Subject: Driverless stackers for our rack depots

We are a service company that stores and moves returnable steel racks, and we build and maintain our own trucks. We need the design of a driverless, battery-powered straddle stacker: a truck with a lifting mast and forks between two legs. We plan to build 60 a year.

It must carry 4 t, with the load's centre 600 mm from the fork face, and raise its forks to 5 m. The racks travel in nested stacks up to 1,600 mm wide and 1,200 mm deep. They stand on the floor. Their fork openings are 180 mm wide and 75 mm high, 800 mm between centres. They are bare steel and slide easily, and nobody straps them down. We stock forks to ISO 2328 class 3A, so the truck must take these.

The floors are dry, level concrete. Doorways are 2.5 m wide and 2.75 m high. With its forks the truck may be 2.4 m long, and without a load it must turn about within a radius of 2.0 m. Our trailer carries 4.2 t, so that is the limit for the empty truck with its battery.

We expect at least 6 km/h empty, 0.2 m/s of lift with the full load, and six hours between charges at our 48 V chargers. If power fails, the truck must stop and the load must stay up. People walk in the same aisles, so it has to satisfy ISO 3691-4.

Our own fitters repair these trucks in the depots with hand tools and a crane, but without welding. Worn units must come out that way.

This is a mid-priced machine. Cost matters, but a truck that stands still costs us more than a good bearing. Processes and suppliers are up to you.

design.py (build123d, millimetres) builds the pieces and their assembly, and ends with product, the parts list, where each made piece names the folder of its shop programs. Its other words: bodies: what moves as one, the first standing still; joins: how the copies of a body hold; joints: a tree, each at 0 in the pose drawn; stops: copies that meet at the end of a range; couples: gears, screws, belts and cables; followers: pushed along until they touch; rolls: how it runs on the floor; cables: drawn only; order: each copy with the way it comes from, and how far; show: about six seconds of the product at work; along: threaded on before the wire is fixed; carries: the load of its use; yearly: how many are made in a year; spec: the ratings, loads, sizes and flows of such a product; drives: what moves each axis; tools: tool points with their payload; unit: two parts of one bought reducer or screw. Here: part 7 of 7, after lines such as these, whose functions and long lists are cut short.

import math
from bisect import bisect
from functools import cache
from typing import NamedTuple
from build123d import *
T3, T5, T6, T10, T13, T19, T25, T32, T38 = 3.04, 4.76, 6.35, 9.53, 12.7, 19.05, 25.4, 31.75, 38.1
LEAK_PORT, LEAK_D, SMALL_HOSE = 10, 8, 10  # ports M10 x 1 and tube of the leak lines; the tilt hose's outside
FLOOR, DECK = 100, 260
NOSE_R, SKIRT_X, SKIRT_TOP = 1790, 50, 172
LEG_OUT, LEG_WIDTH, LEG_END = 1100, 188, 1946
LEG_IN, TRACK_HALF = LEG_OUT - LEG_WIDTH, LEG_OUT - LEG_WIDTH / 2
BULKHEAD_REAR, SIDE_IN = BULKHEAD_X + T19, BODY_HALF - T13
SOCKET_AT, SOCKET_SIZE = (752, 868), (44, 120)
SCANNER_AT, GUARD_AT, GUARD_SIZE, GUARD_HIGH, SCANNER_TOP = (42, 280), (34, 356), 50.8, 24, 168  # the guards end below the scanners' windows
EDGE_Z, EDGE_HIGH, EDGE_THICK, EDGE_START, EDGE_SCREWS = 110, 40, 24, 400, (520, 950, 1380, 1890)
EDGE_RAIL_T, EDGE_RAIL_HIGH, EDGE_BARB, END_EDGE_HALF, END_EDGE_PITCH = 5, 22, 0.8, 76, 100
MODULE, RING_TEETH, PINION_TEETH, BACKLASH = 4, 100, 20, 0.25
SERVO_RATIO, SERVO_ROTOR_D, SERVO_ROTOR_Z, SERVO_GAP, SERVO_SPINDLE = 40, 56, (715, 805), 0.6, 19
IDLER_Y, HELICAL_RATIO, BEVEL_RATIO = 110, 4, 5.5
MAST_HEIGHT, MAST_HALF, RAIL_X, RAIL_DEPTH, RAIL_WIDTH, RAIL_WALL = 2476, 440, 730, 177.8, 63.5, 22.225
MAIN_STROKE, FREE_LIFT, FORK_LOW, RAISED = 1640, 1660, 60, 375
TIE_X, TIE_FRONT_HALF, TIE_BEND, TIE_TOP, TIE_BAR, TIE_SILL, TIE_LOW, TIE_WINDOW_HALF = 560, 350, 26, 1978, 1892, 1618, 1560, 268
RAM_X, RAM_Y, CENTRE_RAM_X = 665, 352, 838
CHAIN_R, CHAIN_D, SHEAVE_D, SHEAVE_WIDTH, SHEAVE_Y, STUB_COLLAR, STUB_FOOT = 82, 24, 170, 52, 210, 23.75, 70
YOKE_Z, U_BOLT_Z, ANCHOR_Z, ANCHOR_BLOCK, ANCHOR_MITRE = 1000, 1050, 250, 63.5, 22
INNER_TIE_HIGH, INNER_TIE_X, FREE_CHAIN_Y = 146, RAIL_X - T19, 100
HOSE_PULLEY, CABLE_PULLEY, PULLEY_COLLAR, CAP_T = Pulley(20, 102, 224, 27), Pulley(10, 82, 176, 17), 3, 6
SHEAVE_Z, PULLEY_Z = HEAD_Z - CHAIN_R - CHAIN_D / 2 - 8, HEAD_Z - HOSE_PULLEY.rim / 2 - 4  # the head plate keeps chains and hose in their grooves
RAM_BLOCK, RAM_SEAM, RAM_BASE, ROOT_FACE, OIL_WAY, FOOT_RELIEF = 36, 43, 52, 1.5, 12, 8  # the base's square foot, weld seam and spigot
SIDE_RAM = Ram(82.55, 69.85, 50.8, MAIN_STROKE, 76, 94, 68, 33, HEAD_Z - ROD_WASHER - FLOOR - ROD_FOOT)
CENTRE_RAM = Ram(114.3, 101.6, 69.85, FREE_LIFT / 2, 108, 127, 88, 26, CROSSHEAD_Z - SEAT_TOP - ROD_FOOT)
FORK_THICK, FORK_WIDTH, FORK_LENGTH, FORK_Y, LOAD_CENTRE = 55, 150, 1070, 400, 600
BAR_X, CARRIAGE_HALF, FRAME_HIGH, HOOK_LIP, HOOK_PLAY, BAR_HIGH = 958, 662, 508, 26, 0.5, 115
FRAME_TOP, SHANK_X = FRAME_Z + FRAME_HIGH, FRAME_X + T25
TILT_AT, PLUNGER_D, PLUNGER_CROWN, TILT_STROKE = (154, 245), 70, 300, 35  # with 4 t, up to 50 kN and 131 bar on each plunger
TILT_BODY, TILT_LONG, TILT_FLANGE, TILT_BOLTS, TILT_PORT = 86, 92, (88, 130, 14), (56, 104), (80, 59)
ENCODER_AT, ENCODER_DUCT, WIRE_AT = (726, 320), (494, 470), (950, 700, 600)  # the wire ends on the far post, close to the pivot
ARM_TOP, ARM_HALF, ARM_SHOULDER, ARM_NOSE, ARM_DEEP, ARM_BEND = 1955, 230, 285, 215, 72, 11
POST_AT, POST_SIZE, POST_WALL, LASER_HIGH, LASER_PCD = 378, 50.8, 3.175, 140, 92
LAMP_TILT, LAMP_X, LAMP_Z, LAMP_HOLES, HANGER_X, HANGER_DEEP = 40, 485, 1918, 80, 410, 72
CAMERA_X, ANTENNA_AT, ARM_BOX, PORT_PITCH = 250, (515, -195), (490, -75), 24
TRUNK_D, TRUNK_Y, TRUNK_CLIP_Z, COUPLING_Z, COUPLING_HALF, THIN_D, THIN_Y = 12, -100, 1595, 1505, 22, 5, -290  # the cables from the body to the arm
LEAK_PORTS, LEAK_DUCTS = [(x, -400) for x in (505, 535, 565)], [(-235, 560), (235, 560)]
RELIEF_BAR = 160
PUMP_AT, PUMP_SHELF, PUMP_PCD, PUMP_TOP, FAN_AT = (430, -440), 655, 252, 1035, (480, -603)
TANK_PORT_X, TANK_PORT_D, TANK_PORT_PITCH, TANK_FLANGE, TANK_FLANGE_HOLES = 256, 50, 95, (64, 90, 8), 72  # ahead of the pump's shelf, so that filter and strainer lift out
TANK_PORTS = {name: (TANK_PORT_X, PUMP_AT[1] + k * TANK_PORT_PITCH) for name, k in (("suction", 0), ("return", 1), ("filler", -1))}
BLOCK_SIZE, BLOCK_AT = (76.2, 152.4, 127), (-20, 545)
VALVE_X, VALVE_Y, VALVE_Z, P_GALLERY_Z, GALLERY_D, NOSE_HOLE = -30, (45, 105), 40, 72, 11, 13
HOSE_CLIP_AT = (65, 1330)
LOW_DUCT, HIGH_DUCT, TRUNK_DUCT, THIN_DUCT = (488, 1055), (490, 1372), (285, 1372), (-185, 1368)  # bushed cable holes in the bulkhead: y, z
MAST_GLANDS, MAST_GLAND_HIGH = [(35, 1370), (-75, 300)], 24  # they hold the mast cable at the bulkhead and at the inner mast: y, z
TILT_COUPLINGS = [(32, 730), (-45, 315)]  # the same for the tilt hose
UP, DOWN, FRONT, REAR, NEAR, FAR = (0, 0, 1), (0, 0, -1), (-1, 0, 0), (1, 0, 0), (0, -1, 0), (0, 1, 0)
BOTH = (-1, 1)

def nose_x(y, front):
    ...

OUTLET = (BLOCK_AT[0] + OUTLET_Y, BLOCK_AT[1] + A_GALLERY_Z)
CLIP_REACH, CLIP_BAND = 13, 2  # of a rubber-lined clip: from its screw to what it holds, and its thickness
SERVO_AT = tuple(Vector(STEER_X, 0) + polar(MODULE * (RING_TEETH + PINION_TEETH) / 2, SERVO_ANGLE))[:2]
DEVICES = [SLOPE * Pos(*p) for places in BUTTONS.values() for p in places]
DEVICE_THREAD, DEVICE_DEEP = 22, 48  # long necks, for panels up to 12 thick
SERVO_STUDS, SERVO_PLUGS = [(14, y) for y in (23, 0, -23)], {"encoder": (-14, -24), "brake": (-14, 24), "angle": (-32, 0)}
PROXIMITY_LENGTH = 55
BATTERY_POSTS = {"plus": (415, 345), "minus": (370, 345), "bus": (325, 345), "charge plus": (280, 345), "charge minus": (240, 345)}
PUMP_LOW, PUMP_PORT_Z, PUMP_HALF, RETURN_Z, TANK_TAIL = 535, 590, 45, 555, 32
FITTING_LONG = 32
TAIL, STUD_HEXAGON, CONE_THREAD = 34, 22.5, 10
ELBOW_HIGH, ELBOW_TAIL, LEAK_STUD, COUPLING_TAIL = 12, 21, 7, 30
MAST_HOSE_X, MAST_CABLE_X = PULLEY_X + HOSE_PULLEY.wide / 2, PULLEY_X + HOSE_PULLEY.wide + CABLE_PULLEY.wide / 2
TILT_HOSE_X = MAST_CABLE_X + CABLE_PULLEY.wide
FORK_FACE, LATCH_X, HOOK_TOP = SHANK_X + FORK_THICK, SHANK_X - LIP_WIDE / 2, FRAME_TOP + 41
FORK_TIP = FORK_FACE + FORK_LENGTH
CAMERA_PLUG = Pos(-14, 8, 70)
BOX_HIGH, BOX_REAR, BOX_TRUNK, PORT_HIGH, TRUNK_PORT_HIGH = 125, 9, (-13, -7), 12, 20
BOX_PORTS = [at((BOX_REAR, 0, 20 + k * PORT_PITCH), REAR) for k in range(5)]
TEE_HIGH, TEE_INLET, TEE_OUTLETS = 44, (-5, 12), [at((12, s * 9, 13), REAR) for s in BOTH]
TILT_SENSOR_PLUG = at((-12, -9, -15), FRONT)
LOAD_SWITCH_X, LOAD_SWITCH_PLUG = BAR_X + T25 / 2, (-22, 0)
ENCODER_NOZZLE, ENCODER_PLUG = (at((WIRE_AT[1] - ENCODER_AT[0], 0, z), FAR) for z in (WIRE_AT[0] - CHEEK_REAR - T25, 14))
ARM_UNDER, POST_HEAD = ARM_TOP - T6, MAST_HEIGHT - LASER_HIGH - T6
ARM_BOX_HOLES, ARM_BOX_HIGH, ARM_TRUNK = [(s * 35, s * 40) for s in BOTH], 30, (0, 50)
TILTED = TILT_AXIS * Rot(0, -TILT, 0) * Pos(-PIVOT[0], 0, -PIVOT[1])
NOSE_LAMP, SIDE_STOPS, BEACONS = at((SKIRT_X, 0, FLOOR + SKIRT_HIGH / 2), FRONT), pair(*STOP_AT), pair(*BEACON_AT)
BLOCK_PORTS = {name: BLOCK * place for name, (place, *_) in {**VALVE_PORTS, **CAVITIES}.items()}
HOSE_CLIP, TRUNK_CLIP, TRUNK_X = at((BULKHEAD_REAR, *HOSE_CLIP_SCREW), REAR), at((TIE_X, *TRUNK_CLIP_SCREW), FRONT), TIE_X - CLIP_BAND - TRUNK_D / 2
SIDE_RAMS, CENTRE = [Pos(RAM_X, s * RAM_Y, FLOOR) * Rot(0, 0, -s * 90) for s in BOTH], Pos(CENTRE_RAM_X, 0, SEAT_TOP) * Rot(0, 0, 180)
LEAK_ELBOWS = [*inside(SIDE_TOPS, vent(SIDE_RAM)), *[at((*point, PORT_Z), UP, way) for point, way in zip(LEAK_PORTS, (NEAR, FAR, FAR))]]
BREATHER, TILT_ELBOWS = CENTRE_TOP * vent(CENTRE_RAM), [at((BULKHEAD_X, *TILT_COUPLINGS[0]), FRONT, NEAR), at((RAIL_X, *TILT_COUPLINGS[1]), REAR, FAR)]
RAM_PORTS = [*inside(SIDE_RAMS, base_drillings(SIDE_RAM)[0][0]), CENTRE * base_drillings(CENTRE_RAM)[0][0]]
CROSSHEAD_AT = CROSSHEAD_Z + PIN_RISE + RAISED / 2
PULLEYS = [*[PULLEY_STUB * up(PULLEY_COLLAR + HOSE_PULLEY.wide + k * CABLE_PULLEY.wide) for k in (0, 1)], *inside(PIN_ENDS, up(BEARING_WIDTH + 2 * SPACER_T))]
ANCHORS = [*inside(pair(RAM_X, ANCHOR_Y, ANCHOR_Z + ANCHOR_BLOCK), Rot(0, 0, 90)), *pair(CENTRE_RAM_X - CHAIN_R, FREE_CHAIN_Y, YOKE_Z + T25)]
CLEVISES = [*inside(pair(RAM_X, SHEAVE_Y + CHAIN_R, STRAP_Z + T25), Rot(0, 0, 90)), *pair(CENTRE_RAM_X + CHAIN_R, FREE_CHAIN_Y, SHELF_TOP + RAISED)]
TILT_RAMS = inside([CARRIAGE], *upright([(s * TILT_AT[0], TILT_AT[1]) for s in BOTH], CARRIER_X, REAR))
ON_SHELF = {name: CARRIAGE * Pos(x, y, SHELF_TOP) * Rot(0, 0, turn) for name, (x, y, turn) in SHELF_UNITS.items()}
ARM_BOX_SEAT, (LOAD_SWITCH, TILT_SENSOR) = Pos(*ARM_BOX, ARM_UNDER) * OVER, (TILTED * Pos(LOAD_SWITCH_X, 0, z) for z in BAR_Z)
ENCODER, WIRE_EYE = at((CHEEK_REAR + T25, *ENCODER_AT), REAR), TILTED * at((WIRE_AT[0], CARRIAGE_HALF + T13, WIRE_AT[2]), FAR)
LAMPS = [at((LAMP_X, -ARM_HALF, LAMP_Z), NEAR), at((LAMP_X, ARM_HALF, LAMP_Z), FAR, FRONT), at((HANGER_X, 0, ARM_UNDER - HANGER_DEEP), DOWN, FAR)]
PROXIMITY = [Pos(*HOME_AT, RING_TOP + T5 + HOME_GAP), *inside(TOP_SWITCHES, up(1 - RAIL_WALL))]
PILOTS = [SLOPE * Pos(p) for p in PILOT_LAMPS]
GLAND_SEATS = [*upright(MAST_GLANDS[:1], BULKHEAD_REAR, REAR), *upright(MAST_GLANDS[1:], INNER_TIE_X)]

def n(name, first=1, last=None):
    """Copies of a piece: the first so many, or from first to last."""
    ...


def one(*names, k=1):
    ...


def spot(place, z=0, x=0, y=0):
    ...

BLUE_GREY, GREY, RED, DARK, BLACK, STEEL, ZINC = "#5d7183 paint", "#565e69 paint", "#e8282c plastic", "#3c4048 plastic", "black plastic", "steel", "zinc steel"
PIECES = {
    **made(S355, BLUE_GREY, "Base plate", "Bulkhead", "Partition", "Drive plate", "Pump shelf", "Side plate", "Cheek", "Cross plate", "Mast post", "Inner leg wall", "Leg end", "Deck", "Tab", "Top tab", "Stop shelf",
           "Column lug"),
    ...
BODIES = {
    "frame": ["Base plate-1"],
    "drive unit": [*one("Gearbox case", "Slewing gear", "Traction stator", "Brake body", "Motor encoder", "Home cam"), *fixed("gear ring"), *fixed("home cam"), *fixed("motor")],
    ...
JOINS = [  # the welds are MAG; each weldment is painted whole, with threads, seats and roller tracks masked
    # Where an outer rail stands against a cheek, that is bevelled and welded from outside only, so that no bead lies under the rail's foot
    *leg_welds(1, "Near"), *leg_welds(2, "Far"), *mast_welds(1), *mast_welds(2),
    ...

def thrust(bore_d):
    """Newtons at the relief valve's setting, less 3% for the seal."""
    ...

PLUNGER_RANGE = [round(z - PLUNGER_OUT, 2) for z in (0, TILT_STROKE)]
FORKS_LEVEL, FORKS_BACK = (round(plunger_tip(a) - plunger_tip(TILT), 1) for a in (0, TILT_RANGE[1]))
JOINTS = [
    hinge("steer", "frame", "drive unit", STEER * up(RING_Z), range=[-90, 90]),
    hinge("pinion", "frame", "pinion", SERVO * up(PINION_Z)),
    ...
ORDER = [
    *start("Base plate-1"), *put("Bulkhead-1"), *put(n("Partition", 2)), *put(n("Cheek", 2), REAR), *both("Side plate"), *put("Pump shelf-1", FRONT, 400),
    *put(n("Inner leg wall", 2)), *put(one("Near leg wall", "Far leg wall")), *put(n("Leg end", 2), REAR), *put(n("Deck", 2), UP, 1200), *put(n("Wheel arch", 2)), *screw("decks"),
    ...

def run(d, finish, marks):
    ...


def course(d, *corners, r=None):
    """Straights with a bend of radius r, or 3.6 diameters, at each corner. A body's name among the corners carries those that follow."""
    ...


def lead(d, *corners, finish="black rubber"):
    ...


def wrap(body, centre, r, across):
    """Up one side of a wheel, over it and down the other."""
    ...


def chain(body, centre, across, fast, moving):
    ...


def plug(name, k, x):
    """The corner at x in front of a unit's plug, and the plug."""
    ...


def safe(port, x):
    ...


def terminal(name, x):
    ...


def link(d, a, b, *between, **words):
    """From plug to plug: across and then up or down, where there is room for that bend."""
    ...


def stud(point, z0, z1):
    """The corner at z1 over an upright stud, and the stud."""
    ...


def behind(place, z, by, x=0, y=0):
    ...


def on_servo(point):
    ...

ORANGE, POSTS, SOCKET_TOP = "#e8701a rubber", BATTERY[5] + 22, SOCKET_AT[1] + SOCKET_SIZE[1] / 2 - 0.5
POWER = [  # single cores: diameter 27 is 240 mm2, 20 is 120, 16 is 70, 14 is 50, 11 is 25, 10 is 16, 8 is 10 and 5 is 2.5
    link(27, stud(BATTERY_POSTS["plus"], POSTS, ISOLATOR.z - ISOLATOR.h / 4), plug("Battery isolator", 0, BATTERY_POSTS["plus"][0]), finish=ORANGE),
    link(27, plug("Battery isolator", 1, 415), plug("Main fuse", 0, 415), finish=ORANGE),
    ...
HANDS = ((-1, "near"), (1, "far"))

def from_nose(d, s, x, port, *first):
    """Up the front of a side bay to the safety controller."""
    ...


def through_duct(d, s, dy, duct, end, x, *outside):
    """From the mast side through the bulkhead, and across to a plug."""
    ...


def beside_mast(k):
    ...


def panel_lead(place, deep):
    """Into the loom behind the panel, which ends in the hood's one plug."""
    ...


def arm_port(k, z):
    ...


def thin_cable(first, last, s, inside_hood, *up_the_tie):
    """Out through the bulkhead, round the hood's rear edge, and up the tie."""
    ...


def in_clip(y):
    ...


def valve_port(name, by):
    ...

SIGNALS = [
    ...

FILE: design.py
    link(6, safe("steering angle", SERVO_AT[0] + SERVO_PLUGS["angle"][0]), on_servo(SERVO_PLUGS["angle"])),
    link(6, plug("Pump inverter", 4, PUMP_AT[0]), stud(PUMP_AT, PUMP_TOP + 16, PUMP_TOP + 45), (PUMP_AT[0], -480, 1180), (PUMP_AT[0], -480, 1115)),
    link(9, plug("Converter", 0, 480), plug("Control fuses", 3, 480), (490, 78, 1140), (484, 78, 990)),
    link(7, plug("Control fuses", 0, 494), terminal("supply", 494), (494, 70, 925), (494, 180, 925)),
    link(6, plug("Control fuses", 1, 505), plug("Radio switch", 1, 505)),
    link(6, plug("Control fuses", 2, 482), plug("Computer", 2, 482), (482, -30, 885), (482, 170, 885)),
    link(6, plug("Control fuses", 4, 464), safe("supply", 464), (464, -4, 1000)),
    link(6, plug("Control fuses", 5, 424), plug("Computer", 5, 424), (424, 212, 945), (424, 212, 1030)),
    *[link(6, safe(name, 410 + 10 * k), plug(name, j, 410 + 10 * k)) for k, (name, j) in enumerate((("Precharge unit", 0), ("Computer", 9), ("Traction inverter", 3), ("Pump inverter", 3), ("Steering drive", 5)))],
    link(7, safe("board", 448), terminal("control", 448)),
    link(6, plug("Computer", 4, 490), plug("Radio switch", 0, 490)),
    link(6, stud(BATTERY_POSTS["bus"], POSTS, 1090), plug("Computer", 0, 400), (BATTERY_POSTS["bus"][0], 260, 1090)),
    link(5, terminal("contactor", 462), plug("Main contactor", 0, 462)),
    link(5, safe("mirror", 445), plug("Main contactor", 1, 445)),
    link(5, terminal("valve", 510), plug("Valve amplifier", 1, 510), (510, -100, 820)),
    link(5, plug("Computer", 1, 497), plug("Valve amplifier", 2, 497), (497, 180, 965), (497, -130, 965)),
    link(5, plug("Valve amplifier", 0, 520), behind(BLOCK_PORTS["Lowering valve"], 80, 24), (520, -100, 775), (520, BLOCK_AT[0] + VALVE_Y[1], 775)),
    link(6, plug("Valve amplifier", 3, 520), valve_port("plug", 26), (545, -275, 760), (558, -280, 642), (571, -420, 642)),
    link(4, terminal("fan", 545), [(FAN_AT[0] + 85, FAN_AT[1], 760), (FAN_AT[0] + 60, FAN_AT[1], 760)], (565, 0, 780), (565, -400, 780)),
    link(5, behind(BLOCK_PORTS["gauge"], 58, 30), safe("pressure", 470), (470, 203, 760)),
    link(4, behind(PROXIMITY[0], PROXIMITY_LENGTH, 200), safe("home", 390), (215, 0, 980)),
    link(4, behind(NOSE_LAMP, -DEVICE_DEEP, -20), plug("Computer", 3, 380), (118, 0, 200), (85, 0, 300), (85, 0, 620), (190, 130, 960)),
    *[from_nose(6, s, 150, f"{hand} scanner", (SCANNER_AT[0] + 48, s * SCANNER_AT[1], FLOOR + 13), (150, s * 287, FLOOR + 13)) for s, hand in HANDS],
    *[from_nose(4, s, 162, f"{hand} edge", (nose_x(EDGE_START, SKIRT_X) - 14, s * (EDGE_START + 3), EDGE_Z), (77, s * 370, EDGE_Z), (162, s * 330, EDGE_Z), (162, s * 300, 200)) for s, hand in HANDS],
    *[lead(4, (LEG_END + 11, s * LEG_OUT, EDGE_Z + 15), (LEG_END + 11, s * (TRACK_HALF + END_EDGE_HALF), EDGE_Z + 15)) for s in BOTH],
    *beside_mast(0), *beside_mast(1),
    through_duct(6, 1, 0, LOW_DUCT, safe("height", 470), 700, *behind(ENCODER * ENCODER_PLUG, 68, 26)[::-1], (910, 680, 432), (910, 630, 462),
                 *[(x, y, ENCODER_DUCT[1] + 4) for x, y in ((932, 580), (932, ENCODER_DUCT[0]), (700, ENCODER_DUCT[0]))]),
    lead(4, (SOCKET_AT[0], 10 - LOW_DUCT[0], SOCKET_TOP), *[(x, 10 - LOW_DUCT[0], LOW_DUCT[1] + 6) for x in (SOCKET_AT[0], 484)], (468, -300, LOW_DUCT[1] - 18), *safe("charge pilot", 468)),
    *[panel_lead(place, DEVICE_DEEP) for place in DEVICES], *[panel_lead(place, 30) for place in PILOTS],
    link(4, plug("Hood socket", 0, 505), plug("Converter", 1, 505)),
    link(8, plug("Hood socket", 1, 450), plug("Computer", 8, 450)),
    link(6, plug("Hood socket", 2, 436), safe("hood", 436)),

    # to the sensor arm; none of these passes through the hood
    link(TRUNK_D, plug("Computer", 7, 460), stud((TRUNK_X, TRUNK_Y), COUPLING_Z - COUPLING_HALF, 1436), (460, 175, TRUNK_DUCT[1]), (460, *TRUNK_DUCT), (668, *TRUNK_DUCT), (668, 215, 1434), (TRUNK_X, 200, 1430)),
    lead(TRUNK_D, (TRUNK_X, TRUNK_Y, COUPLING_Z + COUPLING_HALF), (TRUNK_X, TRUNK_Y, 1740), *behind(ARM_BOX_SEAT, ARM_BOX_HIGH + TRUNK_PORT_HIGH, 50, *ARM_TRUNK)),
    thin_cable(terminal("lamps", 440), arm_port(7, 1850), -1, [(440, -60, 960), (448, -262, 1180), (448, -262, THIN_DUCT[1])], (TIE_X - 4, THIN_Y, 1430), (TIE_X - 4, THIN_Y, 1810)),
    thin_cable(plug("Radio switch", 2, 455), stud(ANTENNA_AT, ARM_TOP - 8, 1875), 1, [(444, -100, 990), (444, -190, 1090), (456, -255, 1150), (456, -255, THIN_DUCT[1])],
               (608, -300, 1438), (612, -404, 1438), (712, -405, 1485), (697, -405, 1639), (629, -408, 1731), in_clip(-50), in_clip(35), (535, -300, 1875)),
    *[link(5, arm_port(k, 1875), behind(place, 0, -30), (LAMP_X - 20, s * (ARM_HALF - 70), 1875)) for k, s, place in zip((6, 1), BOTH, LAMPS)],
    link(5, arm_port(0, 1865), behind(LAMPS[2], 0, -45), (440, 0, 1865), (455, 0, 1922)),
    link(6, arm_port(2, 1870), stud((POST_AT, 0), POST_HEAD + T6, 1870), (450, -90, 1870), (350, -90, 1870), (350, -35, 1870)),
    link(5, arm_port(4, 1855), [(CAMERA_X + 60, 0, ARM_UNDER - 62), (CAMERA_X + 28, 0, ARM_UNDER - 62)], (440, -100, 1855), (330, -100, 1855)),
]


def on(frame, *points):
    return [spot(frame * Pos(point)) for point in points]

def box_lead(d, k, *rest):
    """From the carriage's box, between chain and centre barrel, and on."""
    corner, tip = behind(ON_SHELF["Junction box"] * BOX_PORTS[k], PORT_HIGH, 20)
    return lead(d, "carriage", tip, corner, (872, -76, tip[2]), *[(*point, tip[2]) if len(point) == 2 else point for point in rest])


def to_fork_tip(s):
    """Along an upright, through the frame's window, down the shank and into the blade's groove."""
    y, z = s * FORK_Y - FORK_WIDTH / 2, FORK_LOW - 9.5
    return ["fork frame", *on(TILTED, (BAR_X - 3, s * 108, 388), (BAR_X - 3, y - 3, 388), (SHANK_X + 34, y - 3, 388), (SHANK_X + 34, y - 3, z), (SHANK_X + 80, y - 3, z), (SHANK_X + 130, y + 5.5, z), (FORK_TIP - 60, y + 5.5, z))]


def over_crosshead(d, k, *to_yoke):
    """Up the inner mast, past the yoke, and over one of the crosshead's pulleys."""
    y = spot(PULLEYS[k], CABLE_PULLEY.wide / 2)[1]
    return [*course(d, "inner mast", *to_yoke, (CENTRE_RAM_X - CABLE_R, math.copysign(YOKE_PASS, y), YOKE_Z + T25)), *wrap("centre ram", (CENTRE_RAM_X, y, CROSSHEAD_AT), CABLE_R, REAR)]


CABLE_D, CABLE_R, YOKE_PASS, PORT_TIPS = CABLE_PULLEY.line, CABLE_PULLEY.r, 152, [spot(place, FITTING_LONG) for place in RAM_PORTS]
MAST_LEADS = [  # the mast cable is of drag-chain grade, good for a radius of 7.5 diameters
    run(CABLE_D, "black rubber", [*course(CABLE_D, *plug("Computer", 6, 475)[::-1], (475, 110, 1250), (475, 105, MAST_GLANDS[0][1] - 6), (550, *MAST_GLANDS[0]), spot(GLAND_SEATS[0], MAST_GLAND_HIGH + 37),
                                          spot(GLAND_SEATS[0], MAST_GLAND_HIGH + 37, 0, 90)),
                                  *wrap("middle mast", (MAST_CABLE_X, 0, PULLEY_Z), CABLE_R, NEAR),
                                  *over_crosshead(CABLE_D, 2, (MAST_CABLE_X - 7, MAST_GLANDS[1][0], 400), (MAST_CABLE_X - 7, *MAST_GLANDS[1]), (RAIL_X + 40, *MAST_GLANDS[1]), (CENTRE_RAM_X - CABLE_R, -YOKE_PASS, 410)),
                                  ("carriage", spot(ON_SHELF["Junction box"], BOX_HIGH + TRUNK_PORT_HIGH, *BOX_TRUNK), DOWN)]),
    box_lead(5, 0, (935, -64), (960, -92), "fork frame", *on(TILTED, (BAR_X + 4, -92, 290), (BAR_X - 3, -30, 245), (BAR_X - 3, -20, 170)), *behind(LOAD_SWITCH, PORT_HIGH - 5, 25, *LOAD_SWITCH_PLUG)),
    box_lead(4, 1, (950, -62), *to_fork_tip(-1)),
    box_lead(4, 2, (914, -45), (914, 45), (950, 66), *to_fork_tip(1)),
    box_lead(5, 3, (925, -45), "fork frame", *behind(TILT_SENSOR * TILT_SENSOR_PLUG, 6, 24)),
    box_lead(5, 4, (925, -40), *behind(ON_SHELF["Pallet camera"] * CAMERA_PLUG, PORT_HIGH, 34)),
    run(1.5, STEEL, [("frame", spot(ENCODER * ENCODER_NOZZLE, 68), UP), ("fork frame", Vector(spot(WIRE_EYE, WIRE_AT[1] - CARRIAGE_HALF - T13)) - (0, 0, 4), UP)]),
]

T_PORT, P_PORT = (spot(BLOCK_PORTS[name], FITTING_LONG) for name in ("tank", "pump"))
HOSE_D, TEE_TIPS = HOSE_PULLEY.line, [behind(ON_SHELF["Tilt tee"] * place, PORT_HIGH, by)[::-1] for place, by in zip(TEE_OUTLETS, (12, 34))]


def hose_course(*corners):
    return course(HOSE_D, *corners, r=HOSE_PULLEY.r)


def tail(elbow, by, high=ELBOW_HIGH):
    """The corner in line with an elbow's tail, and that tail."""
    return [spot(elbow, high, ELBOW_TAIL + by), spot(elbow, high, ELBOW_TAIL)]


def leak_line(k, *in_front):
    """Down the side cylinder and through the bulkhead, falling all the way to the tank."""
    y, z = LEAK_DUCTS[k]
    return lead(LEAK_D, *tail(LEAK_ELBOWS[k], 1130)[::-1], (RAM_X, y, z + 70), (RAM_X, y, z), *in_front, *tail(LEAK_ELBOWS[k + 3], 40))


def to_plunger(k):
    top = spot(TILT_RAMS[k], -TILT_PORT[0], 0, TILT_PORT[1])
    return [(*top[:2], TEE_TIPS[0][0][2]), top]


HOSES = [  # lift and return hoses SAE 100 R17 DN 12, 210 bar, least radius 90; to the side rams steel tube 15 x 1.5
    run(HOSE_D, "black rubber", hose_course(*valve_port("lift", 25)[::-1], (P_PORT[0], -235, 600), (P_PORT[0], -100, P_PORT[2]), P_PORT)),
    run(HOSE_D, "black rubber", hose_course(T_PORT, (T_PORT[0], TANK_PORTS["return"][1], RETURN_Z), (TANK_PORT_X + TANK_TAIL, TANK_PORTS["return"][1], RETURN_Z))),
    lead(15, (RAM_X, OUTLET[0], OUTLET[1] - TAIL), (RAM_X, OUTLET[0], PORT_TIPS[0][2] + TAIL), finish=ZINC),
    *[lead(15, (RAM_X, OUTLET[0] + s * TAIL, tip[2]), tip, finish=ZINC) for s, tip in zip(BOTH, PORT_TIPS)],
    run(HOSE_D, "black rubber", [("frame", (RAM_X, OUTLET[0], OUTLET[1] + TAIL), UP), ("frame", (BULKHEAD_REAR + CLIP_BAND + HOSE_D / 2, *HOSE_CLIP_AT), UP),
                                 *wrap("middle mast", (MAST_HOSE_X, 0, PULLEY_Z), HOSE_PULLEY.r, NEAR),
                                 *hose_course("inner mast", (MAST_HOSE_X, -HOSE_PULLEY.r, 640), (MAST_HOSE_X, -HOSE_PULLEY.r, 590), (MAST_HOSE_X, 0, 390), (MAST_HOSE_X, 0, PORT_TIPS[2][2]), PORT_TIPS[2])]),
    # the tilt hose is thermoplastic, SAE 100 R18 DN 5, 210 bar, least radius 30; on the carriage steel tube 8 x 1.5
    lead(SMALL_HOSE, *valve_port("tilt", 40)[::-1], (586, -300, 635), (586, -230, 700), *tail(TILT_ELBOWS[0], 120, ELBOW_HIGH + 3)),
    run(SMALL_HOSE, "black rubber", [*course(SMALL_HOSE, *behind(TILT_ELBOWS[0], -COUPLING_TAIL, -64)[::-1], spot(TILT_ELBOWS[0], -COUPLING_TAIL - 64, 0, 120)),
                                     *wrap("middle mast", (TILT_HOSE_X, 0, PULLEY_Z), CABLE_R, NEAR),
                                     *course(SMALL_HOSE, "inner mast", spot(TILT_ELBOWS[1], -COUPLING_TAIL - 44, 0, 85), *behind(TILT_ELBOWS[1], -COUPLING_TAIL, -44))]),
    run(SMALL_HOSE, "black rubber", [*over_crosshead(SMALL_HOSE, 3, *tail(TILT_ELBOWS[1], 80, ELBOW_HIGH + 3)[::-1], (CENTRE_RAM_X - CABLE_R, YOKE_PASS, TILT_COUPLINGS[1][1])),
                                     ("carriage", spot(ON_SHELF["Tilt tee"], TEE_HIGH, *TEE_INLET), DOWN)]),
    lead(LEAK_D, "carriage", *TEE_TIPS[0], *to_plunger(1), finish=ZINC),
    lead(LEAK_D, "carriage", *TEE_TIPS[1], *[(x, y, TEE_TIPS[1][0][2]) for x, y in ((866, 88), (914, 42), (914, -42), (866, -88))], *to_plunger(0), finish=ZINC),
    # leak lines, polyamide tube 8 x 1: over their pistons the side cylinders breathe the tank's filtered air
    leak_line(0, (572, *LEAK_DUCTS[0]), (560, -295, 540)),
    leak_line(1, (570, *LEAK_DUCTS[1]), (570, 180, 532), (588, -60, 526), (590, -270, 522)),
    lead(LEAK_D, valve_port("tank", 0)[1], *tail(LEAK_ELBOWS[2], 34)),
]
CHAINS = [
    *[chain("middle mast", (RAM_X, s * SHEAVE_Y, SHEAVE_Z), (0, -s, 0), ("frame", CLEVISES[k]), ("inner mast", ANCHORS[k])) for k, s in enumerate(BOTH)],
    *[chain("centre ram", (CENTRE_RAM_X, s * FREE_CHAIN_Y, CROSSHEAD_AT), REAR, ("inner mast", ANCHORS[k + 2]), ("carriage", CLEVISES[k + 2])) for k, s in enumerate(BOTH)],
]

product = {
    "name": "Autonomous straddle stacker 4 t",
    "yearly": 60,
    "pieces": PIECES,
    "bodies": BODIES,
    "joins": JOINS,
    "joints": JOINTS,
    # The pistons end the strokes. If the forks hang up and the chains go slack, each stage's upper rollers meet its top stop bolts after 5 more.
    "stops": [{"joint": "main lift", "at": 0, "between": ["Side piston-1", "Side base-1"]}, {"joint": "main lift", "at": MAIN_STROKE, "between": ["Side piston-1", "Side gland-1"]},
              {"joint": "free lift", "at": -RAISED / 2, "between": ["Centre piston-1", "Centre base-1"]}, {"joint": "free lift", "at": (FREE_LIFT - RAISED) / 2, "between": ["Centre piston-1", "Centre gland-1"]},
              *[{"joint": f"plunger {k}", "at": end, "between": one("Tilt plunger", "Tilt cylinder", k=k)} for k in (1, 2) for end in PLUNGER_RANGE]],
    "followers": [{"joint": "tilt", "between": one("Tilt pad", "Tilt plunger"), "toward": -1},  # the weight of frame and load keeps the pads on the plungers
                  {"joint": "plunger 2", "between": one("Tilt plunger", "Tilt pad", k=2), "toward": 1}],  # it has its oil from the same tee
    "couples": [{"follows": "pinion", "drive": "steer", "ratio": -RING_TEETH / PINION_TEETH, "between": ["Steering pinion-1", "Slewing gear-1"]},
                {"follows": "servo rotor", "drive": "pinion", "ratio": SERVO_RATIO, "between": ["Servo rotor-1", "Servo shaft-1"], "unit": True},
                {"follows": "idler", "drive": "traction", "ratio": BEVEL_RATIO, "between": ["Gearbox idler-1", "Gearbox output-1"], "unit": True},
                {"follows": "rotor", "drive": "idler", "ratio": -HELICAL_RATIO, "between": ["Gearbox input-1", "Gearbox idler-1"], "unit": True},
                {"follows": "inner lift", "drive": "main lift", "ratio": 1, "cable": True},  # the two main chains
                {"follows": "carriage", "drive": "free lift", "ratio": 2, "cable": True}],  # the two free-lift chains
    "rolls": {"along": [1, 0, 0], "wheels": [["traction", "Drive tyre-1"], ["near wheel", "Load tyre-1"], ["far wheel", "Load tyre-2"]], "driven_by": "traction"},
    "drives": [{"joint": "steer", "by": ["Steering servo-1", "Servo rotor-1"], "rated": 700, "peak": 1600, "speed": 60, "brake": True},
               {"joint": "traction", "by": ["Traction stator-1", "Traction rotor-1"], "rated": 700, "peak": 1900, "speed": 650, "brake": True},
               # What brakes a lift is the check valve and the shut lowering valve
               {"joint": "main lift", "by": ["Side barrel-1", "Side piston-1"], "rated": 2 * thrust(SIDE_RAM.bore), "peak": 2 * thrust(SIDE_RAM.bore), "speed": 115, "brake": True},
               {"joint": "free lift", "by": ["Centre barrel-1", "Centre piston-1"], "rated": thrust(CENTRE_RAM.bore), "peak": thrust(CENTRE_RAM.bore), "speed": 115, "brake": True},
               {"joint": "plunger 1", "by": ["Tilt cylinder-1", "Tilt plunger-1"], "rated": 2 * thrust(PLUNGER_D), "peak": 2 * thrust(PLUNGER_D), "speed": 12, "brake": True}],  # the tilt, by both plungers; the shut poppet holds them
    "tools": [{"on": "Fork-1", "at": spot(TILTED, FORK_LOW, FORK_FACE + LOAD_CENTRE), "payload_kg": 4000}],
    "carries": [{"on": n("Fork", 2), "newtons": 39240}],
    # Rails  48 V: battery, 404 Ah > isolator > 700 A fuse > main contactor, 800 A, all on 240 mm2 > pump inverter (400 A, its own 425 A fuse, 120 mm2), traction inverter (220 A, its own
    #        250 A fuse, 70 mm2) and, through an 80 A fuse, the steering drive (45 A). Each inverter has its own minus lead to the battery; the chassis carries no current.
    #        Before the contactor closes, the safety controller reads its mirror contact and charges the drives' capacitors through the precharge unit, from the 20 A fuse.
    #        The charging socket goes on 50 mm2 to the pack's charge port, which has a 200 A fuse and is dead until a charger is plugged in; the socket's pilot contact then bars travel.
    #        24 V: converter, 20 A, tapped behind the main fuse through a 20 A fuse and enabled by the far key switch > 4 mm2 > control fuses: relay board 10 A (1.5 mm2; its outputs have
    #        7.5 A), computer with the hood's lamps 4 A, safety controller with scanners and switches 3 A, radio switch 1 A (1 mm2 each), and 2 A each for the supply cores of mast cable and
    #        arm cable, which are looped through at the computer's terminals. No fuse is larger than the thinnest core behind it bears (0.34 mm2, 4 A).
    #        24 V SAFE: two force-guided relays in series on the relay board, 5 A > contactor coil, traction brake and valve amplifier. Either channel of the safety controller drops it:
    #        the drives lose power, the brakes fall in and the lowering and tilt valves shut. The drives' safe-torque-off inputs are the second way of cutting them.
    #        The valve amplifier's 0 V is solid, as its CAN needs; the board switches its plus. Supply, contactor, brake and amplifier each have a plug that fits no other socket.
    # Motors traction: traction inverter, three cores of 70 mm2 for 193 A; its encoder on two 6 mm leads; its brake from the relay board on a 6 mm lead. All six hang in a bight over the steering axis.
    #        pump: pump inverter, three cores of 120 mm2 for 362 A; its encoder on a 6 mm lead.
    #        steering servo: steering drive, three cores of 16 mm2 for 36 A, 80 at the peak; a 5 mm lead for the brake and a 7 mm lead for the encoder.
    #        lowering valve (5 mm) and tilt valve (6 mm): valve amplifier, which the computer ramps over CAN; the flow regulator holds the forks to 0.24 m/s at any load.
    # Inputs safety controller: stop button, reset button and the near key (hand or automatic) by the hood's socket, two side stops (5 mm), two nose and two rear scanners (6 mm),
    #        two safety edges, each in series with its leg's end edge (4 mm), travel speed, steering angle and fork height (6 mm), lift pressure (5 mm), the steering's home switch (4 mm),
    #        two mast switches (5 mm), the contactor's mirror contact (5 mm) and the charge pilot (4 mm). It allows only creep speed with a raised load or a swinging nose,
    #        and stops the lowering when pressure or fork height show slack chains.
    #        Overload: it weighs the load by the lift pressure, and over 4.4 t (120 bar in free lift, 142 in main lift) cuts the pump and bars travel; only lowering is left.
    #        computer: BMS (CAN, 6 mm), the other panel buttons and lamps (3 mm loom, by the hood's socket), nose lamp (4 mm);
    #        a 10 mm mast cable over two pulleys to the carriage's box (fork tip sensors, load switch, tilt sensor, pallet camera); a 12 mm cable to the arm's box (navigation laser, front camera).
    # Relay board outputs: contactor coil, brake, valve amplifier, two beacons and the line lamps (5 and 6 mm), fan (4 mm).
    # A signal lead holds all the cores of its device, supply and return too. Ties hold cables and hoses to the plates every 300; they and the lugs' covers are left off
    "cables": [*CHAINS, *HOSES, *POWER, *SIGNALS, *MAST_LEADS],
    "order": ORDER,
    "show": [{"move": {"plunger 1": FORKS_LEVEL}, "seconds": 0.5}, {"move": {"free lift": -RAISED / 2}, "seconds": 0.6}, {"move": {"traction": 240}, "seconds": 1}, {"light": True, "seconds": 0.2},
             {"move": {"free lift": 0, "plunger 1": FORKS_BACK}, "seconds": 0.6}, {"move": {"free lift": (FREE_LIFT - RAISED) / 2}, "seconds": 0.9}, {"move": {"main lift": 1000}, "seconds": 1},
             {"move": {"main lift": 0}, "seconds": 0.7}, {"move": {"free lift": 0, "plunger 1": 0}, "seconds": 0.7}, {"move": {"traction": 0}, "seconds": 0.9}, {"move": {"steer": 60}, "seconds": 0.6}],
    "spec": {"grams": 3400000, "size": [round(spot(TILTED, FORK_LOW - 18, FORK_TIP)[0]), 2 * (LEG_OUT + EDGE_THICK), MAST_HEIGHT], "volts": 48, "run_hours": 6,
             "loads": [{"in": name, "bar": RELIEF_BAR} for name in one("Side barrel", "Centre barrel")],
             "flows": [{"of": "oil", "bar": RELIEF_BAR, "in": spot(RAM_PORTS[2], FITTING_LONG - 2), "out": spot(CENTRE, RAM_BASE + 20), "bore": 8}]},
}
